**Background**

A large toy company wants a walking plush puppy on a leash for children from three years. The child holds a small handset on the leash and takes the dog for a walk. We supply the finished toy and face price talks every year. Our factory moulds plastics and sews plush. Its tool room builds only moulds that open straight, without slides, and hand stitching is short at the season's peak.

**Goals**

- The dog walks forward and backward on a hard floor at 50 mm/s or more, and each paw can push with 0.7 N.
- It wags its tail as it walks, and barks on command.
- It stops when the child lets go of the control.
- A blocked leg must not damage it.
- Ex-works price at or below 7.50 dollars without cells, at 300,000 a year.

**Constraints**

- Supply: replaceable AA cells to IEC 60086, 4.5 V, at most 2.3 W in walking, and three hours of walking from one set.
- Size without leash: at most 280 mm long, 280 mm wide and 300 mm high, trimmings included.
- Mass with cells: at most 600 g.
- Free leash: at least 500 mm.
- EN 71-1: eyes, nose and the handset's hand loop withstand a pull of 90 N, and the body a pressure of 110 N.
- A leg, the tail or a corner of the battery cover withstands a push or pull of 30 N.
- The battery cover opens only with a tool.
- Fingers, pile and stuffing stay out of the moving works.

## Design

## What four paws ask of the drive

I budget 475 g with cells, or 4.7 N on the floor. A quarter of that at a friction of 0.6 gives the 0.7 N per paw that the brief asks for. The soles as drawn are pile cloth, nearer 0.3, so they need grip pads.

The leg pivots stand 65 mm above the floor, and each leg is driven 17 mm above its pivot by a crank of 3.5 mm throw. At that lever one leg takes 0.7 × 65 / 17 × 3.5 = 9.4 mN m at the crank, and four take 38. A front leg's lever changes as the crank turns, but the two front legs change in opposite ways and their sum stays close to this. The tail adds about 2.5, an estimate. The drive must give 40 mN m.

The abuse loads are 90 N on eyes, nose and hand loop, 110 N on the back, and 30 N on the tail, on the cover's corner and sideways on a foot, 57 mm below its pivot.

## Layouts weighed

| Question | Taken | Rejected | What settles it |
|---|---|---|---|
| Motors | one, on a shaft across the dog | one per side | two motors drift out of step, and the legs must move in diagonal pairs |
| Gait | cranks that lift the front paws | one-way rollers in the soles | rollers grip in one direction only, and the dog must reverse |
| Reduction | four spur stages | a worm | at an efficiency near 0.4, 81 : 1 gives 32 mN m, under the 40 needed |
| Cells | low in the belly | in the head | 70 g moved 81 mm forward shifts the centre of mass 12 mm towards the front paws |
| Handset | switches send signals | it switches the motor directly | the self-centring slide switch is rated for 0.1 A; the motor draws 0.4 A |

The price also favours one motor. For the same reason the cranks, links, guards and legs are each one shape that serves both sides.

## From motor to crank

A 130-size motor gives 1 mN m at 8,000 rpm. Four stages of 10 to 30 teeth, module 0.5, turn the crank at 8,000 / 81 = 99 rpm. With an efficiency of 0.62 it has 1 × 81 × 0.62 = 50 mN m, against the 40 needed.

Every mesh pairs acetal with nylon. The pinions have a profile shift of +0.3 and the wheels −0.3, so all centres stay at 10 mm.

A child will hold a leg, so the third shaft carries a slipping clutch. A spring presses a sliding wheel onto six dogs with 35° flanks. I estimate that it slips at 27 to 41 mN m, where walking takes 19 at most and a stalled motor would give 60 or more. At 41 mN m the last pinion's teeth carry 16 N over 4.5 mm of face, about 27 MPa with a form factor of 0.27. Acetal yields near 65 MPa, so it bears a single slip; many slips are to be tested.

The 3.5 mm crankshaft has a flat at each end, both facing the same way. Two identical cranks can then only go on half a turn apart.

## Legs that lift, legs that follow

Each front leg hangs on its crank pin and slides in a slot on a fixed post. The paw moves along an oval, about 27 mm long, and rises on its way back, whichever way the motor turns. Two strokes a turn give 2 × 27 × 1.65 = 89 mm/s without slip.

Each rear leg turns on a fixed post. A steel link drives it from an eccentric opposite the crank pin, so diagonal legs move together. The rear paws do not lift and will rub on the way back. That saves two more cranks, but stays open: if the dog falls short of 50 mm/s, the rear legs must lift too.

A 30 N push at the foot bends the 9.6 mm rear post with 30 × 57 = 1,710 N mm, or 20 MPa in ABS, which yields near 40; the sharp step at the post's root needs a fillet. On a front leg, with the crank pin at its lowest, the post's screw takes 30 × 57 / 13.5 + 30 = 157 N. Over 6 mm of 2.6 mm thread that is 3.2 MPa. A screwed guard covers crank and link on each side, and its keyhole is too narrow for the crank's off-centre flange, so it backs up the crank's press fit.

## The tail

A cam of 3.2 mm throw drives a rod, which rocks a spindle leaning back 45°. The spindle turns about 20° each way. At the root it bends upright, so the plume swings from side to side. With 30 N on its end, the nylon cross section at the upper bearing sees about 30 × 31 / 58 = 16 MPa. Pushed sideways with the cam near a dead centre, the tail puts about 60 N on the lever's 4 mm arm, or 60 × 6.7 / 7 = 57 MPa. Moist nylon yields near 45, so the arm must grow to about 5 mm, and the rod's eye with it.

## Straight-opening moulds and a closed skin

Torso, neck and skull are one pair of ABS shells, split down the middle. The tail's bearing, the leash's pocket and the speaker's seat lie in that split, so no slide is needed. The skull is hollow, with 12 g of loose fibre round it to keep the head light. A flange at the neck shuts that fibre in. Elsewhere the stuffing is bonded wadding, which does not shed into the works.

The coat is one closed skin. Knit gussets join the leg sleeves to the armholes, and each sleeve is fast to its leg only at the sole, so the leg swings inside it. Only the spine, the nape and the seam under one ear are closed by hand. The bow is tacked on by hand too; the minutes must be timed against the stitchers free at the peak.

| Pieces | Material | Process |
|---|---|---|
| Shells, legs, guards, battery box and door, handset, eyes, nose | ABS | injection moulding; stems and nut pocket heat-staked |
| Gear case and cover, motor and clutch pinions, second gear, cranks, tail bar | acetal | injection moulding |
| First gear, clutch wheel, output gear, tail cam and lever, lock washers | PA6 | injection moulding |
| Side links, contacts | steel DC01 | stamping |
| Clutch shaft, crankshaft | steel C10C | cold heading; the crankshaft's flats milled |
| Springs | spring steel | coiling |
| Boards | FR4 | etched and populated |
| Coat, bow, collar, loop | pile cloth, knit, foil cloth | cut, shaped where needed, sewn |

At 300,000 a year a mould's cost is spread thin, so bearings, clips and screw bosses are moulded in.

## Bought parts and wiring

I buy the motor, a 27 mm speaker, switches, gear pins, screws, connectors and the leash. The belly switch cuts the supply. The main board has a 1.1 A resettable fuse, and the motor has its own stall fuse. The supply plug has three ways, the motor and speaker plugs two and the leash plug four, so supply and leash cannot be swapped with the others.

The four-core leash carries under 1 mA. A crimped hexagon ferrule lies in a pocket at each end and takes pull, push and twist off the solder and the plug. The direction switch springs back to the middle, which stops the motor.

## Order of assembly and service

1. Load gears, clutch and motor into the case and screw on its cover.
2. Lay gearbox, battery box, speaker and tail lever into the right shell. Fit the tail bar and cam, then the leash.
3. Close the left shell with seven screws. Add cranks with links, then guards and legs, and run the bare chassis.
4. Glue on the chest, rump and tail waddings, pull on the sewn skin, fill the head, close the seams and tack on the bow.
5. Fit the cells and the door, then solder the leash to the handset's board and close the handset with three screws.

In use only the cells are replaced. The door hooks in at the rear and is held by one captive screw. Any repair to the works means opening the spine seam and freeing the coat where it is glued.

## Check against the brief

| Target | Verdict |
|---|---|
| 50 mm/s, both ways | 89 mm/s without slip; to be tested, since the rear paws rub and tiring cells slow the motor |
| 0.7 N per paw | torque met by calculation: 50 mN m against 40; grip missed on cloth soles, at about 4.7 / 4 × 0.3 = 0.35 N; the paws' grip to be tested with pads |
| Tail, bark, stop on release | provided; to be tested |
| Blocked leg | clutch slips before the motor stalls; the torque depends on friction, to be tested |
| 4.5 V, 2.3 W | 4.5 V met; an estimated 0.5 A × 4.5 V = 2.25 W leaves almost no margin, to be tested |
| Three hours | needs 1.5 Ah at 0.5 A, close to what an alkaline AA gives; to be tested |
| 280 × 280 × 300 mm | met: about 235 × 240 × 262 mm, over nose, ears and topknot |
| 600 g | met on estimate: 475 g budgeted, nearer 510 g with guards and waddings |
| Leash 500 mm | met: about 580 mm free |
| 90 N on eyes and nose | stem at 90 / 16.5 = 5.5 MPa; cloth to be tested |
| 90 N on the hand loop | bar at about 16 MPa; ribbon seam and ferrules to be tested |
| 110 N on the back | to be tested |
| 30 N on legs and tail | 20 MPa or less in the rear post and, pushed fore and aft, in the tail lever; missed on a sideways push, at 57 MPa in the lever's arm, until that is thickened; this push and the whole assembly to be tested |
| 30 N on the cover's corner | to be tested, as one central screw holds the front edge |
| Cover opens with a tool | met: a cross-recessed screw holds it |
| Works closed off | gear case, shells, guards and neck flange; to be tested with loose pile |
| 7.50 dollars | not costed, and must be before release; one motor, shared left and right parts and moulds without slides serve it |

One more weak spot: the first two wheels overlap with 0.5 mm between their faces, and each floats 0.3 mm either way. At opposite extremes they can rub, so the first wheel must lose 0.2 mm on the side facing the second.

design.py (build123d, millimetres) builds the pieces and their assembly, and ends with product, the parts list, where each made piece names the folder of its shop programs. Its other words: bodies: what moves as one, the first standing still; joins: how the copies of a body hold; joints: a tree, each at 0 in the pose drawn; holds_by: the pair that keeps a setting, or hand, or load; stops: copies that meet at the end of a range; loops: pins that close a linkage; couples: gears, screws, belts and cables; cables: drawn only; order: each copy with the way it comes from, and how far; show: about six seconds of the product at work; along: threaded on before the wire is fixed; slings: cloth or cord fast to two bodies; yearly: how many are made in a year; spec: the ratings, loads, sizes and flows of such a product; drives: what moves each axis; balances: it walks, flies, swims or balances. Part 1 of 3:

FILE: design.py
from bisect import bisect
from collections import namedtuple
from functools import cache
from itertools import accumulate, pairwise, product as pairs
from math import acos, asin, atan2, ceil, copysign, cos, degrees, dist, exp, floor, hypot, pi, prod, radians, sin, sqrt, tan, tau
from statistics import fmean

from build123d import *


# ---------------------------------------------------------------- the axes
# The nose points to -y, and the origin lies on the floor under the front leg pivots.
WHEELBASE, PIVOT_Z = 90, 65
CRANK_Z, THROW = 82, 3.5
TAIL_Y, TAIL_Z, TAIL_LEAN, TAIL_THROW = WHEELBASE + 25, 112, 45, 3.2  # the tail's root, through which its axis leans back from upright
LEG_ARM = CRANK_Z - PIVOT_Z
PLAY, FLOAT, GRIP = 0.25, 0.3, 0.06  # on a moulded journal's diameter; along a shaft; a press fit's interference
DRAFT, RIB_DRAFT = 1.5, 0.6

# ---------------------------------------------------------------- the works: sizes, all
# Pieces that lie across the dog are drawn from its left: their x is its y, their y its height, their z its x.
MODULE, PINION_TEETH, WHEEL_TEETH, SHIFT = 0.5, 10, 30, 0.3
PINION_BACKLASH, WHEEL_BACKLASH = 0.02, 0.1  # taken off the teeth, so that they still overlap when the bearings' play is taken up
CENTRES = MODULE * (PINION_TEETH + WHEEL_TEETH) / 2
STAGE = WHEEL_TEETH / PINION_TEETH
TRAIN_SLOPE = -15
CLUTCH_X, GEAR2_X, GEAR1_X, MOTOR_X = (k * CENTRES for k in (1, 2, 3, 4))  # along the train, from the crankshaft
AXLE_D, AXLE_L, AXLE_BORE, AXLE_END = 2, 20, 2.12, 10
SHAFT_D, SHAFT_FLAT, SHAFT_L, SHAFT_SHOULDER, SEAT_L = 3.5, 0.6, 64, 7.7, 6  # a flat runs from each shoulder to the end
HUB_D, HUB_BORE, HUB_END = 7, 7.14, 21
MOTOR_D, MOTOR_FLATS, MOTOR_L, MOTOR_FACE, MOTOR_SEAT = 20, 15, 25, -0.5, 10.3  # the standard can of size 130
# From and to, across the dog
MOTOR_PINION, WHEEL1, PINION1, WHEEL2, PINION2 = (5, 9), (5.4, 7.4), (1.8, 5.4), (2.3, 4.9), (-7.3, -3.1)
WHEEL3, CLUTCH_PLATE, PINION3, OUTPUT_WHEEL = (-6.8, -4.3), (-8.3, -6.8), (-14.6, -8.3), (-14.1, -9.6)
CLUTCH_SPRING, CLUTCH_COLLAR, CLUTCH_SHAFT = (-4.3, 0.7), (0.7, 1.5), (-18, 9.5)
CLUTCH_SLIDE_D, CLUTCH_COLLAR_D, CLUTCH_BORE, CLUTCH_R = 2.6, 4.2, 2.1, 6
DOGS, DOG_SPAN, DOG_H, DOG_RAMP = 6, (3.3, 5.7), 0.6, 35
# The wheel rides over the dogs against 6.3 N. With a friction of 0.1 to 0.2 on dogs, teeth and bore that takes 27 to 41 mN m; walking takes 19 at most, and the motor stalls at 60 or more.
CLUTCH_WIRE, CLUTCH_OD, CLUTCH_COILS, CLUTCH_FREE = 0.4, 3.8, 4, 8.2
CASE_WALL, CASE_FLOOR, CASE_RIM, COVER_TOP, GEAR_TOP = 1.5, -17, 2, 11, WHEEL1[1]
CASE_LUGS, CASE_EAR, LUG_T = ((-4, -12.5), (16, 13.5), (30, -14.2)), (55, -8), 2
BAR = (11.4, 13.9)
BAR_X, BAR_W, BAR_GUIDE, STRAP_R, BAR_EYE_R = fmean(BAR), 8, (72, 83), 9.2, 5.3
CAM_R, CAM_FLANGE_R, CAM_FLANGE = 6.8, 8, (BAR[1] + 0.2, BAR[1] + 1.2)
POST_D, PILOT, SHELL_PILOT, REAR_PILOT = 5.2, 1.8, 2.05, 2.35  # a spigot; pilot holes for tapping screws 2.3, 2.6 and 3
CRANK_HUB_D, CRANK_PIN_D, FRONT_POST_D, REAR_POST_D = 8, 7, 6, 9.6
FRONT_SCREW, REAR_SCREW = (2.6, 8, 10), (3, 8, 12)  # washer heads: thread, length, head
CRANK_BEARING = (23.6, 30.4)
ECCENTRIC, ECCENTRIC_R, CRANK_FLANGE, CRANK_FLANGE_R = (30.7, 33.5), 7.7, 35.6, 9.5
LINK_IN, LINK_T, LINK_PIN_D, LINK_EYE_R = 31.7, 1.52, 5, 9.9
LINK = (LINK_IN, LINK_IN + LINK_T)
GUARD_WALL, GUARD_HOOD, GUARD_CHANNEL, GUARD_CHANNEL_W, GUARD_PILOT_L = 1.4, 37.4, 35, 18, 5.6  # the side guard's outer faces over crank and link
HOOD = ((-15.6, 54.4, 12), (15.6, 54.4, 6), (15.6, 97.6, 12), (-15.6, 97.6, 15.4))
GUARD_SCREWS, GUARD_DOWELS = (tuple((y, 58) for y in (reach, WHEELBASE - reach)) for reach in (19, 24))
LEG, LEG_W, LEG_WEB, LEG_RIBS = (41, 45), 18, 2.1, (51, 46)  # the ribs' crests below the pivot and at the top
FOOT_IN, FOOT_L, FOOT_H, SOLE_R = 29, 24, 16, 62.5
POST_END = LEG[1] + FLOAT
TORSO = ((-37, 41, 17), (127, 41, 22), (127, 97, 9), (-37, 97, 9))  # corners and their radii
TORSO_FRONT, TORSO_BOTTOM, TORSO_TOP = TORSO[0][0], TORSO[0][1], TORSO[2][1]
TORSO_HALF, TORSO_WALL, TORSO_EDGE, SPIGOT = 30, 1.8, 7, 1.5
SPEAKER_D, SPEAKER_RIM, SPEAKER_Y, SPEAKER_Z = 27, 2.2, -33.4, 66
NECK, NECK_HALF, NECK_EDGE, NECK_WALL = (-33, -8), 22, 6, 2.4
SKULL = ((-56, 118, 34), (17, 118, 34), (17, 194, 34), (-56, 194, 34))
SKULL_HALF, SKULL_EDGE, SKULL_SCREWS = 48, 30, ((-31, 178), (-20, 138))
VANE_W, VANE_T, TAIL_JOURNAL_D, TAIL_COLLAR_D, TAIL_ARM_D, TAIL_ARM_L = 12, 2.4, 12.6, 16, 4, 18.5
TAIL_SLEEVE, TAIL_ARM, TAIL_FOOT = (-33, -10), -40, -43  # along the tail's axis, from its root
TAIL_CAP_D, TAIL_CAP_Z = 20, 138
CELL_D, CELL_L, CELL_PITCH, CELL_Z = 14.3, 50.3, 15, 42.6  # AA, IEC 60086
BOX_Y, BOX_HALF, BOX_BOTTOM, BOX_WALL, TONGUE_Z, TONGUE = (5, 96), 25.6, 34, 1.6, 43.3, (24, 5)
BAY_Y, BAY_HALF, BAY_TOP = (31, 87), 22.8, 50
CONTACT_T, CONTACT_H, TAB_W, TAB_R, TAB_L = 0.38, 12, 3, 0.4, 3.5
CONTACT_HALF, SHOULDER_W, SHOULDER_H = 4, 1.6, 1.15  # a cell's pip is 5.5 across at most and 1 high at least
CELL_WIRE, CELL_OD, CELL_COILS, CELL_FREE = 0.45, 4.8, 4, 8.5
CELL_SPRING = BAY_Y[1] - BAY_Y[0] - 2 * CONTACT_T - CELL_L
DOOR_SCREW, NUT_FLATS, NUT_H, NUT_Z, HOOK_W, HOOK_L = (0, 23.5), 5, 2, BOX_BOTTOM + 2.6, 7, 2.5
NUT_RIM, NUT_LID, NUT_LID_BORE = 1.6, 1.15, 3.2  # the pocket's rim above the nut as moulded, and as staked over it
DOOR_T, DOOR_BAR, DOOR_RIM, DOOR_REAR, HOOK_Z = 2.4, (10, 1.8), 1.4, BAY_Y[1] + BOX_WALL + 0.3, BOX_BOTTOM + BOX_WALL + 0.15
DOOR_HALF, DOOR_FRONT = BOX_HALF - DOOR_RIM - 0.25, DOOR_SCREW[1] - DOOR_BAR[0] / 2
SWITCH_AT, SWITCH_HOLES, SWITCH_Z, SWITCH_TRAVEL = (-8, 12), 15, 41, 3
BOARD_AT, BOARD, BOARD_T, BOARD_HOLES, BOARD_HOLE_D = (0, 74, 57.5), (46, 32), 1.6, ((-19, -12), (19, 12)), 2.7
SOCKETS = {"supply": (19, 3, 90, 3), "motor": (-7, -12, 0, 2), "speaker": (-19, 9, 90, 2), "leash": (16, -12, 0, 4)}  # place, turn, ways
SOCKET_PITCH, SOCKET_H, PLUG_H = 2, 6, 8  # JST PH
LEASH_D, WIRE_D, FERRULE_FLATS, FERRULE_L, ANCHOR_AT = 3.3, 1.1, 5.5, 3, (-18.5, 91.5)
FERRULE_BORE = 2.8  # after crimping
LEASH_CLIPS, SPEAKER_CLIPS = ((19, 33, 57), (5, 5.2, 56)), ((9, 55), (-12, 59))
CLIP_PEG_D, CLIP_PINCH = 2.4, 0.85  # a clip's gap, as a share of its cable

# ---------------------------------------------------------------- the handset: sizes; its nose points along its x
HANDSET_FOOT, WAIST_X, WAIST_R = -2, 2, 45  # the underside, and the hollow for a finger in it
HANDSET_AT, HANDSET_TURN = (121, -584, -HANDSET_FOOT), 135
HANDSET = ((-25, -17, 11), (25, -17, 16), (25, 17, 16), (-25, 17, 11))
HANDSET_SEAM, HANDSET_H, HANDSET_WALL, HANDSET_EDGE, HANDSET_NOSE = 7, 16.5, 1.5, 4.5, 31
WINDOW = ((-20, -11.5, 6), (-4.5, -11.5, 1.5), (-9.5, 0, 14), (-4.5, 11.5, 1.5), (-20, 11.5, 6))
PAW_PAD, PAW_PAD_H = ((-8.8, 0, 14), (-3.2, -12, 3), (3.6, -10.2, 3), (4.8, -5.2, 2.5), (16, 0, 3), (4.8, 5.2, 2.5), (3.6, 10.2, 3), (-3.2, 12, 3)), 1.8
TOE_BEANS, BEAN, BUTTON_AT, BUTTON_D = ((9, 9.2), (15.4, 3.8), (15.4, -3.8)), (7, 5.6, 1.1), (8.5, -9.3), 5.6
CHIN = ((22, -4, 0), (26.6, -4, 3), (26.6, 4, 3), (22, 4, 0))  # the tab under the nose
SLIDER_X, SLIDER_TRAVEL, KNOB = 3, 2, (6, 3.2)
SLIDER_PLATE, SLIDER_Z, BUTTON_FLANGE_D, BUTTON_Z = (14, 6.4, 1.2), 13.6, 7, 13.7  # under the roof
HANDSET_SCREWS, KEY_BOARD_Z, KEY_BOARD_T = ((1, 11), (1, -11), (13.5, 6.5)), 3.5, 1
KEY_BOARD = ((-3, -14.4, 1), (12.5, -14.4, 4), (17.5, -9, 2), (17.5, 9, 2), (12.5, 14.4, 4), (-3, 14.4, 1))
KEY_H, KEY_TRAVEL, LEVER, LEVER_H = 5, 0.3, 2, 8  # the bark switch and the direction switch's lever
FERRULE_X = 20
RIBBON_W, RIBBON_T, RIBBON_BAR, RIBBON_BAR_D = 15, 0.5, (-15.8, -12.8), 4  # the bar is oval, between these two middles

# ---------------------------------------------------------------- the face and trimmings: sizes
IRIS_D, IRIS_T, EYE_D, EYE_H, EYE_OFF, EYE_SQUINT = 21.5, 1.3, 17.5, 6, 1.6, 35
NOSE, NOSE_H = ((-13.5, 4.5, 4.5), (0, -9, 4), (13.5, 4.5, 4.5), (0, 7, 20)), 7
STEM_D, STEM_L, STAKE_H, LOCK_D, LOCK_H = 5, 7, 1.3, 12, 3
MOUTH, THREAD_D = (((0, 138.5), (0, 135), (0, 132)), ((0, 132), (2.5, 130.7), (5, 130.4), (8, 130.4))), 0.9
COLLAR_H, KNOT_W, LEASH_Z, LEASH_HOLE_D = 11, 7, 109, 4

# ---------------------------------------------------------------- the plush: sizes
# Each part of the coat is cloth over a pad, and each pad is a loft through level rings.
#   rows:    z, x from and to, y from and to, how full the ring is (2 an ellipse, 6 nearly square)
#   mesh:    points round a ring, and rings
#   hair:    locks round the pad, their length (less than 0: brushed upward) and height, and the z between which they grow
#   lumps:   middle, reach and push of a swelling, how flat its top is (1 round), and the tips that it ends in (0: none)
#   creases: start, end, reach and depth of a fold
#   seats:   middle, facing and radius of a flat for what is fixed there, and the width over which it blends
#   shorn:   middle and reach of a place with short pile
#   poles:   the y that the hair falls to below and spreads from above, if not the rings' middles
#   laps:    axis, place and way of a seam beyond which the cloth runs on under its neighbour
Pad = namedtuple("Pad", "rows mesh hair lumps creases seats shorn poles laps", defaults=(None, (), (), (), (), None, ()))
PLUSH, FOIL, KNIT, ALLOWANCE = 1.2, 0.8, 0.8, 5  # the pile cloth's backing; foil cloth with its interlining; the gussets' stretch knit; a seam's lap
ARMHOLE_X, NECK_Z, HEM_Z = 40, 114, 35  # the seams at the legs, at the neck and round the battery box
NECK_Y, NECK_R, PLUME_R, PLUME_HEM = -22, 26, 15, 6
BIB_Y, EAR_X, INSEAM_Z = -26, 53, 39  # the seams behind the chest panel, at the ear's root and inside the leg
EYE_AT, EYE_TURN = (25, -62, 164.5), 22
NOSE_AT, NOSE_LIFT = (0, -83.5, 145.5), 18
BOW_AT, TOPKNOT_AT = (0, -31, 208.5), (0, -17, 204)
EYE_WAY = (sin(radians(EYE_TURN)), -cos(radians(EYE_TURN)), 0)
NOSE_WAY = (0, -cos(radians(NOSE_LIFT)), sin(radians(NOSE_LIFT)))


def both(*items):
    """Features of the left side, and their mirror images on the right."""
    flip = lambda v: (-v[0], *v[1:]) if isinstance(v, tuple) else v
    return (*items, *(tuple(map(flip, item)) for item in items))


def neck_ring(z):
    return (z, -NECK_R, NECK_R, NECK_Y - NECK_R, NECK_Y + NECK_R, 2)


def hem_ring(z):
    return (z, -BOX_HALF, BOX_HALF, BOX_Y[0] - 1, BOX_Y[1] + 1, 20)


BODY_PAD = Pad(
    rows=(hem_ring(HEM_Z - 5), hem_ring(HEM_Z + 2.5), (38.5, -27, 27, -8, 106, 8), (39.5, -28.5, 28.5, -30, 117, 5), (43, -31.5, 31.5, -43, 125, 4.5),
          (52, -35, 35, -51, 132, 4.2), (66, -36, 36, -56, 136, 4.2), (80, -36, 36, -56, 137, 4.2), (91, -35, 35, -54, 136, 4.2),
          (97, -33, 33, -50, 131, 4.2), (99, -31, 31, -49, 70, 3.4), (100, -28, 28, -48.5, 15, 2.4), neck_ring(103), neck_ring(NECK_Z + 3)),
    mesh=(200, 61), hair=(50, 32, 2.3, 39, 106), poles=(fmean(BOX_Y), NECK_Y),
    lumps=(*both(((32, -37, 65), (9, 11, 40), (-3, 2, 0), 1, 0)),
           ((0, 100, 104), (36, 52, 18), (0, 0, 9), 1.5, 0), ((0, TAIL_Y + 3, TAIL_Z), (21, 19, 16), (0, 0, 13), 2, 0),
           ((0, -45, 41), (28, 12, 12), (0, 0, -14), 2, 30)),
    seats=both(*(((ARMHOLE_X - PLUSH - 0.7, y, 73), (1, 0, 0), 24, 10) for y in (0, WHEELBASE)),
               *(((ARMHOLE_X + 1, y, z), (1, 0, 0), 9, 6) for y in (0, WHEELBASE) for z in (PIVOT_Z + 2, CRANK_Z - 1))),
    shorn=(((0, TAIL_Y, 118), (22, 22, 12)), ((0, NECK_Y, 106), (56, 54, 14))))
HEAD_PAD = Pad(
    rows=((NECK_Z - 4, -24, 24, -46, 2, 2), neck_ring(NECK_Z), (116, -34, 34, -57, 10, 2.1), (121, -45, 45, -62, 15, 2.2), (130, -54, 54, -66, 21, 2.3), (142, -57, 57, -67, 24, 2.3),
          (156, -55, 55, -66, 25, 2.4), (170, -53, 53, -66, 24, 2.4), (183, -48, 48, -63, 20, 2.4), (193, -38, 38, -56, 12, 2.3),
          (200, -24, 24, -46, 0, 2.2), (203, -11, 11, -35, -12, 2), (203.8, -2, 2, -25, -21, 2)),
    mesh=(184, 52), hair=(46, 42, 1.9, 114, 202),
    lumps=(((0, -65, 136), (26, 30, 17), (0, -18, 0), 1.7, 0), ((0, -66, 178), (18, 20, 14), (0, -3, 0), 1, 0),
           *both(((14, -80, 139), (12, 14, 9), (2, -2, 0), 1, 0)), ((0, -72, 122), (24, 12, 6), (0, -2, -1), 1, 0)),
    creases=(((0, -67, 158), (0, -58, 200), (2.5, 12, 4), 1.5), *both(((2, -84, 129.5), (24, -76, 130), (4, 12, 2.5), 1.5))),
    seats=(*both((EYE_AT, EYE_WAY, 11.5, 8), ((EAR_X, NECK_Y, 179), (1, 0, 0), 16, 8)), (NOSE_AT, NOSE_WAY, 7.5, 6), (TOPKNOT_AT, (0, 0, 1), 7, 9)),
    shorn=(((0, -85, 139), (15, 16, 14)), ((0, BOW_AT[1], 200), (60, 8, 22))))
EAR_PAD = Pad(  # z, x from and to, half its width
    rows=tuple((z, x0, x1, -half, half, 2.2) for z, x0, x1, half in (
        (72, 101, 103, 1), (73, 96, 108, 6), (78, 88, 113, 13), (92, 79, 114, 19), (112, 72, 111, 23), (135, 65, 105, 24), (155, 61, 98, 22),
        (165, 55, 93, 19), (174, 44, 87, 16), (184, 41, 78, 14), (191, 42, 65, 9), (193, 46, 49, 1.5))),
    mesh=(114, 64), hair=(16, 80, 2.2, 80, 186),
    lumps=(((102, 0, 75), (60, 60, 24), (3, 0, -22), 1, 7),))
TOPKNOT_PAD = Pad(
    rows=((-2, -5, 5, -5, 5, 2), (3, -6, 6, -6, 6, 2), (12, -9, 9, -6, 9, 2), (24, -11, 11, -7, 12, 2), (35, -10, 10, -4, 12, 2), (45, -6, 6, 1, 12, 2),
          (52, -2.5, 2.5, 7, 12, 2), (56, -0.5, 0.5, 11, 12, 2)),
    mesh=(40, 24), hair=(10, -70, 1.3, 2, 56))
TAIL_PAD = Pad(
    rows=(*((PLUME_HEM + z, -PLUME_R, PLUME_R, -PLUME_R, PLUME_R, 2) for z in (-4, 2.5)), (11.5, -19, 19, -20, 19, 2), (16, -23, 23, -24, 23, 2), (24, -24, 24, -27, 24, 2), (38, -22, 22, -29, 19, 2),
          (50, -17, 17, -28, 9, 2), (60, -10, 10, -26, -4, 2), (67, -5, 5, -24, -14, 2), (70, -2.5, 2.5, -23, -18, 2)),
    mesh=(90, 52), hair=(18, -34, 5, 9, 67))
TAIL_GUSSET_PAD = Pad(  # it bellies out between the rump and the plume's hem
    rows=tuple((z, -r, r, -r, r, 2) for z, r in ((-4, PLUME_R - 2), (0, PLUME_R - 0.5), (PLUME_HEM / 2, PLUME_R + 1.5), (PLUME_HEM, PLUME_R - 0.5), (PLUME_HEM + 2, PLUME_R - 4))), mesh=(24, 14))
PAW_ROWS = ((1.3, 33, 37, -2, 2, 2), (1.7, 26, 47, -8, 8, 3), (3.8, 20, 52, -19, 15, 2.6), (8, 17, 55, -27, 18, 2.4), (14, 15.5, 56, -30, 19, 2.5),
            (20, 17, 56, -28, 19, 2.5), (26, 24, 56, -22, 19, 2.4), (32, 32, 56, -19, 19, 2.4), (INSEAM_Z + 1, 39, 56, -19, 19, 3), (48, 37, 56, -19, 19, 3))
FORELEG_PAD = Pad(
    rows=(*PAW_ROWS, (58, 31, 55, -20, 21, 2.8), (70, 26, 53, -22, 22, 2.4), (85, 26, 50, -23, 23, 2.2), (95, 29, 45, -18, 18, 2), (101, 33, 41, -9, 9, 2),
          (102, 36, 38, -1, 1, 2)),
    mesh=(80, 52), hair=(18, 30, 2.2, 14, 98),
    creases=tuple(((x, -31, 10), (x, -22, 28), (2.2, 8, 6), 2.4) for x in (29, 43)), shorn=(((36, -24, 12), (30, 16, 18)),))
HINDLEG_PAD = FORELEG_PAD._replace(
    rows=(*PAW_ROWS, (58, 31, 55, -23, 24, 2.8), (70, 24, 54, -27, 28, 2.3), (85, 25, 51, -27, 27, 2.2), (95, 29, 46, -20, 20, 2), (101, 33, 41, -9, 9, 2),
          (102, 36, 38, -1, 1, 2)))
# Half a bow, built lying along z: distance from the knot, lower and upper edge, half the thickness
WING = ((0, -2, 4, 2), (4, -2, 4.5, 2), (7, -2.5, 12, 2.5), (13, -3, 23, 4), (22, -5, 34, 5), (32, -8.5, 39, 5.5), (40, -12, 36, 5.5), (47, -14, 29, 5),
        (53, -13, 18, 3.5), (56, -9, 8, 2), (57, -3, 0, 0.6))
BOW_PAD = Pad(
    rows=tuple((side * z, low, high, -half, half, 2) for side in (-1, 1) for z, low, high, half in (WING[:0:-1] if side < 0 else WING)),
    mesh=(70, 90),
    creases=tuple(((1 + rise * 0.2, 0, side * 11), (rise, 0, side * far), (2, 30, 5), depth) for side in (-1, 1)
                  for rise, far, depth in ((24, 34, 1.8), (12, 52, 2.4), (-4, 42, 2))))


def ease(t):
    t = min(max(t, 0), 1)
    return t * t * (3 - 2 * t)


def close_rows(rows):
    """Rows a millimetre apart, on curves that pass through the given ones and never overshoot them."""
    gaps = [hypot(b[0] - a[0], max(abs(v - u) for u, v in zip(a[1:5], b[1:5]))) for a, b in pairwise(rows)]
    rates = [[(v - u) / gap for u, v in zip(a, b)] for (a, b), gap in zip(pairwise(rows), gaps)]
    slopes = [rates[0], *([2 * p * q / (p + q) if p * q > 0 else 0 for p, q in zip(a, b)] for a, b in pairwise(rates)), rates[-1]]
    return [*([a + (b - a) * ease(t) + gap * t * (1 - t) * (p * (1 - t) - q * t) for a, b, p, q in zip(rows[k], rows[k + 1], slopes[k], slopes[k + 1])]
              for k, gap in enumerate(gaps) for t in (n / ceil(gap) for n in range(ceil(gap)))), rows[-1]]


def along(points, run, places):
    """Points of a polyline, where its measure run has these values."""
    spots = [(min(bisect(run, s), len(run) - 1) - 1, s) for s in places]
    return [tuple(a + (b - a) * (s - run[i]) / (run[i + 1] - run[i]) for a, b in zip(points[i], points[i + 1])) for i, s in spots]


def spaced(points, count):
    """A polyline, cut into equal steps."""
    run = [0, *accumulate(dist(a, b) for a, b in pairwise(points))]
    return along(points, run, [run[-1] * k / count for k in range(count + 1)])


def ring(row):
    """The outline of one row, from the middle of its front."""
    z, x0, x1, y0, y1, full = row
    rays = [(sin(tau * k / 360), -cos(tau * k / 360)) for k in range(361)]
    rays = [(x / size, y / size) for x, y in rays for size in [(abs(x) ** full + abs(y) ** full) ** (1 / full)]]
    return [((x0 + x1 + (x1 - x0) * x) / 2, (y0 + y1 + (y1 - y0) * y) / 2, z) for x, y in rays]


def plain_rings(pad):
    """The bare pad, as an even net of rings and of the lines along which the hair falls."""
    count, steps = pad.mesh
    rows = close_rows(pad.rows)
    if pad.poles:
        waist = max(rows, key=lambda row: row[4] - row[3])
        anchors, rings = spaced(ring(waist), count)[:-1], []
        for row in rows:
            bearing = lambda p, pole=pad.poles[row[0] > waist[0]]: atan2(p[0], pole - p[1]) % tau
            points = ring(row)
            rings.append(along(points, [0, *map(bearing, points[1:-1]), tau], [0, *map(bearing, anchors[1:])]))
    else:
        rings = [spaced(ring(row), count)[:-1] for row in rows]
    lines = [spaced(line, 3 * steps) for line in zip(*rings)]
    return list(zip(*([line[0], *(tuple(map(fmean, zip(*line[k - 2:k + 3]))) for k in range(3, 3 * steps, 3)), line[-1]] for line in lines)))


def moved(point, way, far):
    return tuple(p + w * far for p, w in zip(point, way))


def outward(rings, j, i):
    """The outward direction at a point of the rings, and the room between it and its neighbours in the ring."""
    ax, ay, az = moved(rings[j][(i + 1) % len(rings[j])], rings[j][i - 1], -1)
    bx, by, bz = moved(rings[min(j + 1, len(rings) - 1)][i], rings[max(j - 1, 0)][i], -1)
    way = (ay * bz - az * by, az * bx - ax * bz, ax * by - ay * bx)
    return tuple(w / hypot(*way) for w in way), hypot(*way) / hypot(bx, by, bz) / 2


def lock_height(across, along):
    """Locks of hair lie side by side, staggered; each swells toward its tip. Both places are counted in locks."""
    total = 0
    for k in range(floor(across) - 1, floor(across) + 3):
        row, t = divmod(along + 0.38 * k + 0.12 * sin(5 * k), 1)
        off = (across - k - 0.4 * t * sin(2.4 * k + 1.7 * row)) / (1.05 - 0.45 * t * t)
        total += (cos(pi * off / 2) ** 2 * sin(pi * t ** 1.8)) ** 3 if abs(off) < 1 else 0
    return total ** (1 / 3)


def tip_length(across):
    """A fringe: pointed tips of unequal length with round gaps between them."""
    return (2 * (across % 1) - 1) ** 2 * (0.8 + 0.2 * cos(2.4 * round(across)))


def nearness(point, middle, reach, flat=1):
    return exp(-min(sum(((p - m) / r) ** 2 for p, m, r in zip(point, middle, reach)), 9) ** flat)


def crease_depth(point, start, end, reach, depth):
    """A fold is deepest where it starts, and runs out at its end."""
    line = moved(end, start, -1)
    t = min(max(sum(a * b for a, b in zip(moved(point, start, -1), line)) / hypot(*line) ** 2, 0), 1)
    return depth * (1 - t ** 3) * nearness(point, moved(start, line, t), reach)


def seated(point, middle, facing, radius, blend):
    """The point, drawn onto a flat if it lies near one."""
    proud = sum((p - m) * f for p, m, f in zip(point, middle, facing))
    aside = dist(moved(point, facing, -proud), middle)
    return moved(point, facing, -proud * (1 - ease((aside - radius) / blend)) * (1 - ease(abs(proud) / 10 - 1.2)))


@cache
def pad_rings(pad):
    """The rings of a pad, with its lumps, creases, locks of hair and seats."""
    count, plain = pad.mesh[0], plain_rings(pad)
    widest = max(fmean(dist(a, b) for a, b in pairwise(r)) for r in plain)
    lumpy, rings = [list(r) for r in plain], [list(r) for r in plain]
    for j, i in pairs(range(len(plain)), range(count)):
        turn, room = min(i, count - i) / count, outward(plain, j, i)[1] / widest
        for middle, reach, push, flat, tips in pad.lumps:
            share = 0.3 + 0.7 * tip_length(turn * tips) * ease(2.6 * room - 0.7) if tips else 1
            lumpy[j][i] = moved(lumpy[j][i], push, share * nearness(lumpy[j][i], middle, reach, flat))
    for i in range(count):
        fall = [0, *accumulate(dist(a[i], b[i]) for a, b in pairwise(lumpy[::-1]))][::-1]
        for j, point in enumerate(r[i] for r in lumpy):
            way, room = outward(lumpy, j, i)
            rise = -sum(crease_depth(point, *crease) for crease in pad.creases)
            if pad.hair:
                locks, length, height, z0, z1 = pad.hair
                share = ease((plain[j][i][2] - z0) / 6) * ease((z1 - plain[j][i][2]) / 6) * min(1, 1.2 * room / widest) ** 1.5
                share *= prod(1 - nearness(point, middle, reach, 2) for middle, reach in pad.shorn)
                rise += height * share * lock_height(min(i, count - i) / count * locks, fall[j] / length)
            point = moved(point, way, rise)
            for seat in pad.seats:
                point = seated(point, *seat)
            rings[j][i] = point
    return rings


def cloth_rings(pad, out):
    rings = pad_rings(pad._replace(laps=()))
    tuck = lambda p: PLUSH * sum(ease((way * (p[axis] - seam) + 2.5) / 3) for axis, seam, way in pad.laps)
    rings = [[moved(p, outward(rings, j, i)[0], out - tuck(p)) for i, p in enumerate(r)] for j, r in enumerate(rings)]
    for end in (0, -1):
        rings[end] = [(x, y, fmean(p[2] for p in rings[end])) for x, y, _ in rings[end]]
    return rings


@cache
def padded(pad, out=0):
    """The pad as a solid, grown all round by out."""
    start = pad.mesh[0] * 5 // 8
    return Solid.make_loft([Wire([Edge.make_spline(r[start:] + r[:start], periodic=True, parameters=list(range(len(r) + 1)))]) for r in cloth_rings(pad, out)])


# ---------------------------------------------------------------- features that many pieces share
def outline(corners, grow=0):
    """A polygon of corners (x, y, radius), grown all round."""
    with BuildSketch() as sketch:
        Polygon(*(c[:2] for c in corners), align=None)
        for x, y, radius in corners:
            if radius:
                fillet(sketch.vertices().sort_by_distance((x, y))[0], radius)
        if grow:
            offset(amount=grow)
    return sketch.face()


def oblong(x0, x1, y0, y1, radius=0):
    return outline(((x0, y0, radius), (x1, y0, radius), (x1, y1, radius), (x0, y1, radius)))


def slot_face(a, b, width):
    with BuildSketch() as sketch:
        SlotCenterPoint((Vector(a) + Vector(b)) / 2, b, width)
    return sketch.face()


def prism(face, z0, z1, draft=0, edge=0):
    """The face at z0, drawn to z1 and narrowing that way; the far edge may be rounded."""
    face = face.moved(Pos(0, 0, z0))
    with BuildPart() as part:
        extrude(face if face.normal_at().Z * (z1 - z0) > 0 else -face, amount=abs(z1 - z0), taper=draft)
        if edge:
            fillet(part.edges().group_by(Axis.Z)[-1 if z1 > z0 else 0], edge)
    return part.part


def peg(at, d, root, tip, draft=RIB_DRAFT, lead=0):
    """A round boss or core pin along z, d across at its tip; lead is the chamfer there."""
    way, wide = copysign(lead, tip - root), d / 2 + abs(tip - root) * tan(radians(draft))
    return turned([(0, root), (wide, root), *([(d / 2, tip - way)] if lead else []), (d / 2 - lead, tip), (0, tip)]).moved(Pos(*at))


def bore(at, d, mouth, end, lead=0.3, draft=0):
    """A hole along z, d across at its end, with a lead-in at its mouth."""
    wide = d / 2 + abs(end - mouth) * tan(radians(draft))
    return turned([(0, mouth), (wide + lead, mouth), (wide, mouth + copysign(lead, end - mouth)), (d / 2, end), (0, end)]).moved(Pos(*at))


def pilot(at, d, mouth, end):
    """The hole for a tapping screw, d across at half its depth."""
    return bore(at, d - abs(end - mouth) * tan(radians(RIB_DRAFT)), mouth, end, 0.25, RIB_DRAFT)


def turned(profile):
    """A profile (radius, z), revolved about z."""
    with BuildPart() as part:
        with BuildSketch(Plane.XZ):
            Polygon(*profile, align=None)
        revolve(axis=Axis.Z)
    return part.part


def block(x0, x1, y0, y1, z0, z1):
    return Solid.make_box(x1 - x0, y1 - y0, z1 - z0, Plane((x0, y0, z0)))


def cut(*tools):
    for tool in tools:
        add(tool, mode=Mode.SUBTRACT)


def grow(*features, within=None):
    for feature in features:
        add(feature & within if within else feature)


def mirrored(piece, plane=Plane.YZ):
    with BuildPart() as part:
        add(piece.mirror(plane))
    return part.part


def hexagon(flats, turn=0):
    with BuildSketch() as sketch:
        RegularPolygon(flats / 2, 6, major_radius=False, rotation=turn)
    return sketch.face()


def polar(radius, angle):
    return (radius * cos(angle), radius * sin(angle))


ORIGIN, ALL = (0, 0), (-300, 300)


# ---------------------------------------------------------------- the gear train
def gear_face(teeth, shift, backlash, first):
    """Involute teeth of 20 degrees; the first stands so many pitches from x."""
    pitch_r, involute = MODULE * teeth / 2, lambda a: tan(a) - a
    base_r, root_r, tip_r = pitch_r * cos(radians(20)), pitch_r + MODULE * (shift - 1.25), pitch_r + MODULE * (shift + 1)
    thick = MODULE * (pi / 2 + 2 * shift * tan(radians(20))) - backlash
    half = lambda r: thick / 2 / pitch_r + involute(radians(20)) - involute(acos(base_r / max(r, base_r)))
    with BuildSketch() as sketch:
        with BuildLine():
            for k in range(teeth):
                middle = tau * (k + first) / teeth
                flank = lambda r, side, middle=middle: polar(r, middle + side * half(r))
                for side in (-1, 1):
                    Line(flank(root_r, side), flank(base_r, side))
                    ThreePointArc(flank(base_r, side), flank((base_r + tip_r) / 2, side), flank(tip_r, side))
                Line(flank(tip_r, -1), flank(tip_r, 1))
                Line(flank(root_r, 1), flank(root_r, -1, middle + tau / teeth))
        make_face()
    return sketch.face()


def pinion(span):
    return prism(gear_face(PINION_TEETH, SHIFT, PINION_BACKLASH, 0), *span)


def wheel(span):
    return prism(gear_face(WHEEL_TEETH, -SHIFT, WHEEL_BACKLASH, 0.5), *span)


def dogs(room=0):
    """The clutch's ridges; with room, the grooves that they lie in."""
    crest, high, z = 0.3 + room / 2, DOG_H + room / 2, CLUTCH_PLATE[1]
    foot = crest + high / tan(radians(DOG_RAMP))
    with BuildPart() as part:
        with BuildSketch(Plane.YZ.offset(DOG_SPAN[0] - room)):
            Polygon((-foot, z), (foot, z), (crest, z + high), (-crest, z + high), align=None)
        extrude(amount=DOG_SPAN[1] - DOG_SPAN[0] + 2 * room)
    return [part.part.rotate(Axis.Z, 360 * k / DOGS) for k in range(DOGS)]


def make_motor_pinion():
    """It is pressed on until the anvil meets the shaft's end."""
    with BuildPart() as part:
        add(pinion(MOTOR_PINION))
        cut(bore(ORIGIN, AXLE_D - GRIP, *MOTOR_PINION))
    return part.part


def make_first_gear():
    with BuildPart() as part:
        grow(wheel(WHEEL1), pinion(PINION1))
        cut(bore(ORIGIN, AXLE_BORE, GEAR_TOP, PINION1[0]))
    return part.part


def make_second_gear():
    with BuildPart() as part:
        grow(wheel(WHEEL2), pinion(PINION2), peg(ORIGIN, 6.4, WHEEL2[0], PINION2[1]), peg(ORIGIN, 3.9, WHEEL2[1], GEAR_TOP))
        cut(bore(ORIGIN, AXLE_BORE, GEAR_TOP, PINION2[0], 0.2))
    return part.part


def make_clutch_wheel():
    """The half that slides: its teeth carry a third of the pinion's force, so their friction cannot hold it on the dogs."""
    with BuildPart() as part:
        add(wheel(WHEEL3))
        cut(*dogs(0.1), bore(ORIGIN, CLUTCH_SLIDE_D + AXLE_BORE - AXLE_D, *WHEEL3, 0.2))
    return part.part


def make_clutch_pinion():
    with BuildPart() as part:
        grow(pinion(PINION3), peg(ORIGIN, 2 * CLUTCH_R, *CLUTCH_PLATE, draft=0), *dogs())
        cut(bore(ORIGIN, AXLE_D - GRIP, CLUTCH_PLATE[1], PINION3[0], 0.1))
    return part.part


def clutch_shaft_profile(collar_r=CLUTCH_COLLAR_D / 2, collar=CLUTCH_COLLAR):
    r, slide, shoulder, (z0, z1) = AXLE_D / 2, CLUTCH_SLIDE_D / 2, CLUTCH_PLATE[1], CLUTCH_SHAFT
    return [(0, z0), (r - 0.2, z0), (r, z0 + 0.2), (r, shoulder), (slide, shoulder), (slide, collar[0]), (collar_r, collar[0]), (collar_r, collar[1]),
            (r, collar[1]), (r, z1 - 0.2), (r - 0.2, z1), (0, z1)]


def make_clutch_shaft():
    """Its collar seats the spring, and the pinion is pressed over a knurl up to the shoulder, so that the spring's force stays in the shaft."""
    with BuildPart() as part:
        with BuildSketch(Plane.XZ):
            Polygon(*clutch_shaft_profile(), align=None)
        revolve(axis=Axis.Z)
    return part.part


def coil(outer, wire, length):
    with BuildPart() as part:
        with BuildSketch():
            Circle(outer / 2)
            Circle(outer / 2 - wire, mode=Mode.SUBTRACT)
        extrude(amount=length)
    return part.part


def make_clutch_spring():
    return coil(CLUTCH_OD, CLUTCH_WIRE, CLUTCH_SPRING[1] - CLUTCH_SPRING[0])


def make_output_gear():
    """It is pressed up to the crankshaft's right shoulder."""
    top, seat = OUTPUT_WHEEL[1], -SHAFT_SHOULDER - SEAT_L
    with BuildPart() as part:
        grow(wheel(OUTPUT_WHEEL), peg(ORIGIN, 8.6, OUTPUT_WHEEL[0], CASE_FLOOR + FLOAT), peg(ORIGIN, HUB_D, CASE_FLOOR + FLOAT, FLOAT - HUB_END, 0, 0.4))
        grow(peg(ORIGIN, HUB_D - 0.2, top, -SHAFT_SHOULDER))
        cut(turned([(3.7, top - 1.5), (5.3, top - 1.5), (5.5, top), (3.5, top)]))
        cut(*shaft_seat(-SHAFT_SHOULDER, seat, -TRAIN_SLOPE), shaft_way(FLOAT - HUB_END, seat))
    return part.part


def flatted(shrink, turn=0):
    """The crankshaft's section at its flats, which face y."""
    with BuildSketch() as sketch:
        Circle((SHAFT_D - shrink) / 2)
        with Locations((0, (SHAFT_D - shrink) / 2 - SHAFT_FLAT)):
            Rectangle(2 * SHAFT_D, SHAFT_D, align=(Align.CENTER, Align.MIN), mode=Mode.SUBTRACT)
    return sketch.face().rotate(Axis.Z, turn)


def shaft_seat(mouth, end, turn=0):
    """A pressed seat for the crankshaft, with its lead-in; it goes on one way round only."""
    way = copysign(0.4, end - mouth)
    return prism(flatted(GRIP, turn), mouth, end), prism(flatted(GRIP - 0.4, turn), mouth, mouth + way, 30)


def shaft_way(mouth, end):
    """The rest of a hub clears the shaft."""
    return bore(ORIGIN, SHAFT_D + 0.2, mouth, end, 0.2, RIB_DRAFT)


def crankshaft_profile():
    r, end = SHAFT_D / 2, SHAFT_L / 2
    return [(0, -end), (r - 0.3, -end), (r, 0.3 - end), (r, end - 0.3), (r - 0.3, end), (0, end)]


def make_crankshaft():
    """Both flats face the same way, so that two like cranks stand half a turn apart; gear and cam stop on the flats' shoulders."""
    with BuildPart() as part:
        add(turned(crankshaft_profile()))
        cut(*(block(-SHAFT_D, SHAFT_D, SHAFT_D / 2 - SHAFT_FLAT, SHAFT_D, *sorted((side * SHAFT_SHOULDER, side * SHAFT_L))) for side in (-1, 1)))
    return part.part


def from_gearbox(along, across):
    """A place along and across the train, in the side view."""
    return tuple(Vector(along, across).rotate(Axis.Z, TRAIN_SLOPE) + Vector(0, CRANK_Z))[:2]


CRADLE_X, CRADLE_Y = MOTOR_FLATS / 2 + 0.35, MOTOR_D / 2 + 0.35  # at the rim; the draft closes it on the motor's end
CHAMBER = ((-8.8, -8.6, 8), (MOTOR_X - CRADLE_X, -CRADLE_Y, 20), (MOTOR_X + CRADLE_X, -CRADLE_Y, 4),
           (MOTOR_X + CRADLE_X, CRADLE_Y, 4), (MOTOR_X - CRADLE_X, CRADLE_Y, 20), (-8.8, 8.6, 8))
MOTOR_END = MOTOR_FACE - MOTOR_L


def gear_case_body(wall):
    """The room for gears and motor, grown by wall."""
    shrink = (CASE_RIM - CASE_FLOOR) * tan(radians(RIB_DRAFT)) + 0.02
    cradle = oblong(MOTOR_X - CRADLE_X + shrink - wall, MOTOR_X + CRADLE_X - shrink + wall, shrink - CRADLE_Y - wall, CRADLE_Y - shrink + wall, 4 + wall)
    with BuildPart() as part:
        grow(prism(outline(CHAMBER, wall), CASE_RIM, CASE_FLOOR - wall, RIB_DRAFT), prism(cradle, CASE_FLOOR - wall, MOTOR_END - wall, RIB_DRAFT))
    return part.part


def lug(at, d):
    """An ear that reaches from the case's wall to a screw."""
    root = (min(max(at[0], 0), MOTOR_X), 0)
    return slot_face(root, at, d)


def terminal_window():
    return prism(oblong(MOTOR_X + 6, MOTOR_X + 12, -5.5, 5.5, 1), MOTOR_END - 3, MOTOR_END + 5, 3)


def pilot_seat(at):
    return peg(at, 4.1, CASE_RIM, CASE_RIM - 0.7, 5)


def make_gear_case():
    with BuildPart() as part:
        grow(gear_case_body(CASE_WALL), *(prism(lug(at, 7), CASE_RIM, CASE_RIM - LUG_T) for at in CASE_LUGS))
        grow(prism(lug(CASE_EAR, 9.5), CASE_RIM, CASE_RIM - 3), peg(ORIGIN, 10.4, CASE_FLOOR, 1 - HUB_END), peg((CLUTCH_X, 0), 5, CASE_FLOOR, CLUTCH_SHAFT[0] - 1.5))
        cut(gear_case_body(0), terminal_window(), bore((MOTOR_X, 0), MOTOR_SEAT, MOTOR_END, MOTOR_END - 2))
        for x, y in ((0, MOTOR_D / 2 + 0.4), (MOTOR_FLATS / 2 + 0.4, 6.2)):  # four crush ribs hold the motor against its pinion's thrust
            grow(*(peg((MOTOR_X + x, side * y), 0.8, MOTOR_END - 0.5, MOTOR_FACE, 0, 0.3) for side in (-1, 1)))
        for x, top in ((GEAR1_X, PINION1[0]), (GEAR2_X, PINION2[0])):
            grow(peg((x, 0), 4.6, CASE_FLOOR, top - FLOAT))
            cut(bore((x, 0), AXLE_D + 0.04, top - FLOAT, AXLE_END - AXLE_L, 0.2, RIB_DRAFT), peg((x, 0), 2, CASE_FLOOR - CASE_WALL, AXLE_END - AXLE_L - 1.2))
        grow(peg((CLUTCH_X, 0), 4.2, CASE_FLOOR, PINION3[0] - FLOAT))
        cut(bore((CLUTCH_X, 0), CLUTCH_BORE, PINION3[0] - FLOAT, CLUTCH_SHAFT[0] - FLOAT), bore(ORIGIN, HUB_BORE, CASE_FLOOR, -HUB_END))
        cut(bore(CASE_EAR, POST_D + 0.35, CASE_RIM - 3, CASE_RIM))
        for at in CASE_LUGS:
            cut(bore(at, 2.6, CASE_RIM - LUG_T, CASE_RIM, 0.1), pilot_seat(at))
    return part.part


def gear_cover_body(wall):
    return prism(outline(CHAMBER, wall), CASE_RIM, COVER_TOP - CASE_WALL + wall, RIB_DRAFT)


def make_gear_cover():
    inside = COVER_TOP - CASE_WALL
    with BuildPart() as part:
        grow(gear_cover_body(CASE_WALL), *(prism(lug(at, 5), CASE_RIM, inside - 1, RIB_DRAFT) for at in CASE_LUGS))
        cut(gear_cover_body(0))
        grow(*(peg(at, 4, CASE_RIM, CASE_RIM - 0.6, 5) for at in CASE_LUGS))  # pilots, which enter the case's ears
        grow(peg(ORIGIN, 10.4, inside, GEAR_TOP + FLOAT))
        for x, d, end in ((GEAR1_X, AXLE_D + 0.04, AXLE_END + 0.1), (GEAR2_X, AXLE_D + 0.04, AXLE_END + 0.1), (CLUTCH_X, CLUTCH_BORE, CLUTCH_SHAFT[1] + FLOAT)):
            grow(peg((x, 0), 5, inside, GEAR_TOP + FLOAT))
            cut(bore((x, 0), d, GEAR_TOP + FLOAT, end))
        # A finger bears on the motor's face
        grow(prism(oblong(MOTOR_X + 3.6, MOTOR_X + 5.8, -4, 4), inside, MOTOR_FACE + 0.05, RIB_DRAFT))
        cut(bore(ORIGIN, HUB_BORE, COVER_TOP, GEAR_TOP))
        cut(*(pilot(at, PILOT, CASE_RIM - 0.6, inside - 2) for at in CASE_LUGS))
    return part.part


# ---------------------------------------------------------------- cranks, links, legs and the tail's drive
def make_crank():
    """The pin carries a front leg; the eccentric, half a turn from it, drives the side link. It is pressed on until its seat bottoms on the shaft's end."""
    pin, middle, seat = (THROW, 0), (-THROW, 0), SHAFT_L / 2 - SEAT_L
    with BuildPart() as part:
        with BuildSketch(Plane.XY.offset(ECCENTRIC[1])):
            for at, radius in ((middle, CRANK_FLANGE_R), (pin, CRANK_PIN_D / 2 + 1.1)):
                with Locations(at):
                    Circle(radius)
        extrude(amount=CRANK_FLANGE - ECCENTRIC[1])
        grow(peg(middle, 2 * ECCENTRIC_R, ECCENTRIC[1], ECCENTRIC[0], lead=0.1))
        with BuildSketch(Plane.XY.offset(ECCENTRIC[0])) as pocket:
            with Locations(middle):
                Circle(ECCENTRIC_R - 1.8)
            Circle(CRANK_HUB_D / 2 + 0.3, mode=Mode.SUBTRACT)
            fillet(pocket.vertices(), 0.8)
        extrude(amount=ECCENTRIC[1] - ECCENTRIC[0] - 0.2, taper=1, mode=Mode.SUBTRACT)
        grow(peg(ORIGIN, CRANK_HUB_D, ECCENTRIC[0], HUB_END, lead=0.4), peg(pin, CRANK_PIN_D, CRANK_FLANGE, POST_END, lead=0.3))
        cut(shaft_way(HUB_END, seat), *shaft_seat(seat, SHAFT_L / 2), pilot(pin, SHELL_PILOT, POST_END, CRANK_FLANGE - 0.6))
    return part.part


LINK_HOLES = ((ORIGIN, 2 * ECCENTRIC_R + PLAY), ((WHEELBASE, 0), LINK_PIN_D + PLAY))
LINK_EDGE = ((-LINK_EYE_R, LINK_EYE_R, LINK_EYE_R - 0.2), (5, LINK_EYE_R, LINK_EYE_R - 0.2), (10.5, 4, 4), (WHEELBASE - 7, 3, 5),
             (WHEELBASE - 2, LINK_PIN_D, 5), (WHEELBASE + LINK_PIN_D, LINK_PIN_D, LINK_PIN_D - 0.2))
LINK_OUTLINE = (*((x, -y, radius) for x, y, radius in LINK_EDGE), *LINK_EDGE[::-1])


def make_side_link():
    with BuildPart() as part:
        add(prism(outline(LINK_OUTLINE), *LINK))
        cut(*(peg(at, d, *LINK, 0) for at, d in LINK_HOLES))
    return part.part

FOOT_TOP = FOOT_H - SOLE_R
PIN_REACH = hypot(LEG_ARM, THROW)  # from the front pivot to the crank pin, with the pins level


def leg_outline(top=None, inset=0):
    """A leg from the side, about its pivot, or without a top the foot alone; the sole is a rocker about the pivot."""
    heel, half = -sqrt(SOLE_R ** 2 - (FOOT_L / 2) ** 2), LEG_W / 2
    with BuildSketch() as sketch:
        with BuildLine():
            ThreePointArc((-FOOT_L / 2, heel), (0, -SOLE_R), (FOOT_L / 2, heel))
            if top:
                for side in (-1, 1):
                    Polyline((side * FOOT_L / 2, heel), (side * FOOT_L / 2, FOOT_TOP), (side * half, FOOT_TOP + 10), (side * half, top))
                ThreePointArc((-half, top), (0, top + half), (half, top))
            else:
                Polyline((FOOT_L / 2, heel), (FOOT_L / 2, FOOT_TOP), (-FOOT_L / 2, FOOT_TOP), (-FOOT_L / 2, heel))
        make_face()
        fillet(sketch.vertices().filter_by(lambda v: v.Y < 0), 4)
        if inset:
            offset(amount=-inset)
    return sketch.face()


def leg_blank(top):
    """A channel and a hollow foot, open to the outside; the channel's ribs run out toward both ends."""
    (high, low), web = LEG_RIBS, LEG[0] + LEG_WEB
    with BuildPart() as part:
        add(prism(leg_outline(top), LEG[0], high + 1, 1))
        with BuildSketch(Plane.YZ):
            Polygon((-SOLE_R - 1, LEG[0]), (top + LEG_W / 2 + 1, LEG[0]), (top + LEG_W / 2 + 1, low - 1), (3, high), (-25, high), (-SOLE_R - 1, LEG[1]), align=None)
        extrude(amount=FOOT_L, both=True, mode=Mode.INTERSECT)
        grow(prism(leg_outline(inset=0.05), LEG[0], FOOT_IN, 1, 2))
        cut(prism(leg_outline(top, LEG_WEB - 0.1), high + 1, web, RIB_DRAFT), prism(leg_outline(inset=LEG_WEB + 0.2), web, FOOT_IN + LEG_WEB, 1))
    return part.part


SLOT_ENDS = [(0, PIN_REACH - LEG_ARM + way * (THROW + 0.3)) for way in (-1, 1)]


def pivot_slot():
    """The front leg slides on its pivot, so that the crank takes the weight off the paw as it swings forward."""
    return prism(slot_face(*SLOT_ENDS, FRONT_POST_D + PLAY + 0.09), *LEG, RIB_DRAFT)


def make_front_leg():
    pin = (0, PIN_REACH)
    with BuildPart() as part:
        add(leg_blank(PIN_REACH))
        grow(peg(pin, CRANK_PIN_D + 4, LEG[0], CRANK_FLANGE + FLOAT), prism(slot_face(SLOT_ENDS[0], pin, CRANK_PIN_D + 4), LEG[0], LEG[1]))
        cut(bore(pin, CRANK_PIN_D + PLAY, CRANK_FLANGE + FLOAT, LEG[1], draft=RIB_DRAFT), pivot_slot())
    return part.part


def make_rear_leg():
    pin = (0, LEG_ARM)
    with BuildPart() as part:
        add(leg_blank(LEG_ARM))
        grow(peg(ORIGIN, REAR_POST_D + 4.2, LEG[0], CRANK_FLANGE + FLOAT), peg(ORIGIN, LEG_W - 2, LEG[0], LEG[1], 0))
        grow(peg(pin, 8.5, LEG[0], ECCENTRIC[1]), peg(pin, LINK_PIN_D, ECCENTRIC[1], CRANK_BEARING[1], 0, 0.9))
        cut(bore(ORIGIN, REAR_POST_D + PLAY, CRANK_FLANGE + FLOAT, LEG[1], draft=RIB_DRAFT), peg(pin, 4.2, LEG[1], ECCENTRIC[1] + 2))
    return part.part


def guard_body(inset=0):
    """A hood over the crank and one over the rear leg's pin, with a channel for the link between them."""
    half, hood = GUARD_CHANNEL_W / 2 - inset, outline(HOOD, -inset)
    with BuildPart() as part:
        add(prism(oblong(0, WHEELBASE, CRANK_Z - half, CRANK_Z + half), TORSO_HALF, GUARD_CHANNEL - inset, DRAFT, 1.6 - inset))
        hood = prism(hood, TORSO_HALF, GUARD_HOOD - inset, DRAFT, 1.6 - inset)
        grow(hood, hood.mirror(Plane.YZ.offset(WHEELBASE / 2)))
    return part.part


def make_side_guard():
    """It keeps cloth and fingers off the crank and the link, and holds both in; only the legs' bosses and posts pass its keyholes. Both ends are alike, so it serves on either side."""
    with BuildPart() as part:
        add(guard_body())
        grow(*(prism(slot_face((y + copysign(14, y - WHEELBASE / 2), z + 2), (y, z), 5.6), TORSO_HALF, TORSO_HALF + GUARD_WALL) for y, z in GUARD_DOWELS))
        cut(guard_body(GUARD_WALL))
        with BuildSketch(Plane.XY.offset(GUARD_HOOD - GUARD_WALL)) as keyholes:
            for y in (0, WHEELBASE):
                with Locations((y, CRANK_Z)):
                    Circle(THROW + CRANK_PIN_D / 2 + 2.5)
                add(slot_face((y, PIVOT_Z), (y, CRANK_Z), REAR_POST_D + 5))
        extrude(keyholes.sketch, amount=GUARD_WALL, mode=Mode.SUBTRACT)
        cut(*(peg(at, d, TORSO_HALF, TORSO_HALF + GUARD_WALL, 0) for places, d in ((GUARD_SCREWS, 2.6), (GUARD_DOWELS, 2.2)) for at in places))
    return part.part


def make_tail_cam():
    """It is pressed up to the crankshaft's left shoulder; its flange keeps the tail bar on."""
    middle, seat = (0, -TAIL_THROW), SHAFT_SHOULDER + SEAT_L
    with BuildPart() as part:
        grow(peg(middle, 2 * CAM_R, CAM_FLANGE[0], BAR[0] - 0.1, 0, 0.1), peg(middle, 2 * CAM_FLANGE_R, *CAM_FLANGE, 0))
        grow(peg(ORIGIN, HUB_D, BAR[0] - 0.1, SHAFT_SHOULDER, 0, 0.4), peg(ORIGIN, 5.8, CAM_FLANGE[1], HUB_END - FLOAT))
        cut(*shaft_seat(SHAFT_SHOULDER, seat), shaft_way(HUB_END - FLOAT, seat), peg((0, -CAM_R + 0.6), 4, CAM_FLANGE[1], BAR[0] + 1.4))
    return part.part


TAIL_AXIS = (0, sin(radians(TAIL_LEAN)), cos(radians(TAIL_LEAN)))
BAR_STRAP, BAR_EYE = (0, CRANK_Z - TAIL_THROW), (TAIL_Y + TAIL_ARM * TAIL_AXIS[1], TAIL_Z + TAIL_ARM * TAIL_AXIS[2])
BAR_EYE_D = TAIL_ARM_D + 0.5


def make_tail_bar():
    """A connecting rod: a closed strap on the cam, and on the tail lever's arm an eye that flares both ways, so that the arm can swing in it."""
    waist, flare = BAR_EYE_D / 2, BAR_EYE_D / 2 + 0.55
    with BuildPart() as part:
        with BuildSketch(Plane.XY.offset(BAR[0])) as sketch:
            add(slot_face(BAR_STRAP, BAR_EYE, BAR_W))
            for at, radius in ((BAR_STRAP, STRAP_R), (BAR_EYE, BAR_EYE_R)):
                with Locations(at):
                    Circle(radius)
            fillet(sketch.vertices().filter_by(lambda v: 0 < v.X < BAR_EYE[0]), 5)
        extrude(amount=BAR[1] - BAR[0])
        cut(bore(BAR_STRAP, 2 * CAM_R + PLAY, BAR[1], BAR[0]))
        cut(turned([(0, BAR[0]), (flare, BAR[0]), (waist, BAR_X - 0.15), (waist, BAR_X + 0.15), (flare, BAR[1]), (0, BAR[1])]).moved(Pos(*BAR_EYE)))
    return part.part


def along_y(profile):
    """A profile (radius, y), revolved about y."""
    return turned(profile).moved(Plane(ORIGIN, x_dir=(0.6, 0, 0.8), z_dir=(0, 1, 0)).location)


def disc(d, y0, y1):
    """A disc about y, thicker in the middle for draft."""
    return along_y([(0, y0 - d / 120), (d / 2, y0), (d / 2, y1), (0, y1 + d / 120)])


def vanes(y0, y1):
    """A cross of two vanes along y."""
    return [prism(oblong(-wide / 2, wide / 2, y0, y1), 0, way * high / 2, draft) for way in (-1, 1) for wide, high, draft in ((VANE_W, VANE_T, 0), (VANE_T, VANE_W, RIB_DRAFT))]


def make_tail_lever():
    """Drawn along its axis, from the tail's root. The spindle runs on two discs in the shells' sleeve, between two collars, and its arm takes the tail bar.
    At the root it bends upright, so that the plume swings from side to side. One disc shuts the plume's hem, and the stub ends in a broad cap deep in the wadding."""
    (inner, outer), hem, cap = TAIL_SLEEVE, NECK_Z + PLUME_HEM + 0.6 - TAIL_Z, TAIL_CAP_Z - TAIL_Z
    with BuildPart() as part:
        grow(*vanes(TAIL_FOOT, 1), peg((0, TAIL_ARM), TAIL_ARM_D - 0.1, 0, TAIL_ARM_L, lead=0.5))
        for end, way in ((inner, -1), (outer, 1)):
            grow(disc(TAIL_JOURNAL_D, *sorted((end - way * 1.5, end + way))), disc(TAIL_COLLAR_D, *sorted((end + way * FLOAT, end + way * 1.8))))
        grow(*(peg(ORIGIN, VANE_W + 1, 0, way * (VANE_T / 2 + 0.1), 0) for way in (-1, 1)))
        grow(*(feature.rotate(Axis.Z, TAIL_LEAN) for feature in (*vanes(-0.3, cap - 1), disc(2 * PLUME_R - 0.1, hem, hem + 1.3))))
        r = TAIL_CAP_D / 2
        grow(along_y([(0, cap - 3), (r - 0.6, cap - 2.8), (r, cap - 2.2), (r, cap - 1.4), (r - 1.2, cap - 0.3), (0, cap)]).rotate(Axis.Z, TAIL_LEAN))
    return part.part


# ---------------------------------------------------------------- the shells: torso, neck and skull in one
# Each screw: its place, where the right half's boss has its shoulder, and where the left half's boss ends
TORSO_SCREWS = (((-18, 51), 0, 0), ((-26, 82), 0, 0), ((106, 54), 0, 0), ((114, 85), 0, 0), (from_gearbox(*CASE_EAR), CASE_RIM - 3, CASE_RIM))
SHELL_SCREWS = (*((*screw, TORSO_HALF) for screw in TORSO_SCREWS), *((at, 0, 0, SKULL_HALF) for at in SKULL_SCREWS))  # with the wall that each boss stands on
SPINDLE = Pos(TAIL_Y, TAIL_Z) * Rot(0, 0, -TAIL_LEAN)
SCREW_SEAT = SPIGOT + 1.8


def shell_body(depth):
    """The outside (0), the middle of the wall (0.5) or the inside (1)."""
    inset, thick = depth * TORSO_WALL, depth * NECK_WALL
    with BuildPart() as part:
        add(prism(oblong(NECK[0] + thick, NECK[1] - thick, TORSO_TOP - 11, SKULL[0][1] + 12), 0, NECK_HALF - thick, DRAFT))
        fillet(part.edges().group_by(Axis.Z)[-1].filter_by(Axis.Y), NECK_EDGE - thick)
        for corners, half, edge in ((TORSO, TORSO_HALF, TORSO_EDGE), (SKULL, SKULL_HALF, SKULL_EDGE)):
            grow(prism(outline(corners, -inset), 0, half - inset, DRAFT, edge - inset))
    return part.part


def torso_notches():
    """What opens to the seam: battery box, its tongues, grille and the speaker's rim."""
    return [prism(oblong(BOX_Y[0] - 0.4, BOX_Y[1] + 0.4, TORSO_BOTTOM - 2, TORSO_BOTTOM + 8), 0, BOX_HALF + 0.2, RIB_DRAFT),
            prism(oblong(BOX_Y[0] - TONGUE[1] - 0.3, BOX_Y[1] + TONGUE[1] + 0.3, TONGUE_Z - 0.15, TONGUE_Z + BOX_WALL + 0.2), 0, TONGUE[0] / 2 + 0.2, RIB_DRAFT),
            prism(oblong(SPEAKER_Y - 0.15, SPEAKER_Y + SPEAKER_RIM + 0.2, SPEAKER_Z - 12, SPEAKER_Z + 12), 0, sqrt((SPEAKER_D / 2) ** 2 - 8.2 ** 2) + 0.1, RIB_DRAFT),
            *(prism(oblong(TORSO_FRONT - 1, TORSO_FRONT + 3, SPEAKER_Z + k - 1.1, SPEAKER_Z + k + 1.1), 0, 9, 1) for k in (-4.5, 0, 4.5))]


def torso_bores():
    """What lies in the seam: the tail lever's bearing, and the pocket and the notches for the leash's ferrule."""
    (inner, outer), r, (y, z), leash = TAIL_SLEEVE, (TAIL_JOURNAL_D + PLAY) / 2, ANCHOR_AT, LEASH_D / 2 + 0.05
    return [along_y([(0, inner - 1), (r, inner - 1), (r, outer + 1), (0, outer + 1)]).moved(SPINDLE),
            along_y([(0, -4.5), (leash, -4.5), (leash, 4.5), (0, 4.5)]).moved(Pos(y, z)), anchor(0, 0, TORSO_HALF - 3)]


def anchor(wall, z0, z1):
    """The ferrule's pocket holds it by its ends and its flats against pull, push and twist; with a wall, the post round it."""
    (y, z), wide, high = ANCHOR_AT, FERRULE_FLATS / 2 + 0.1 + wall, FERRULE_L / 2 + 0.1 + wall
    return prism(oblong(y - wide, y + wide, z - high, z + high, wall / 2), z0, z1, RIB_DRAFT)
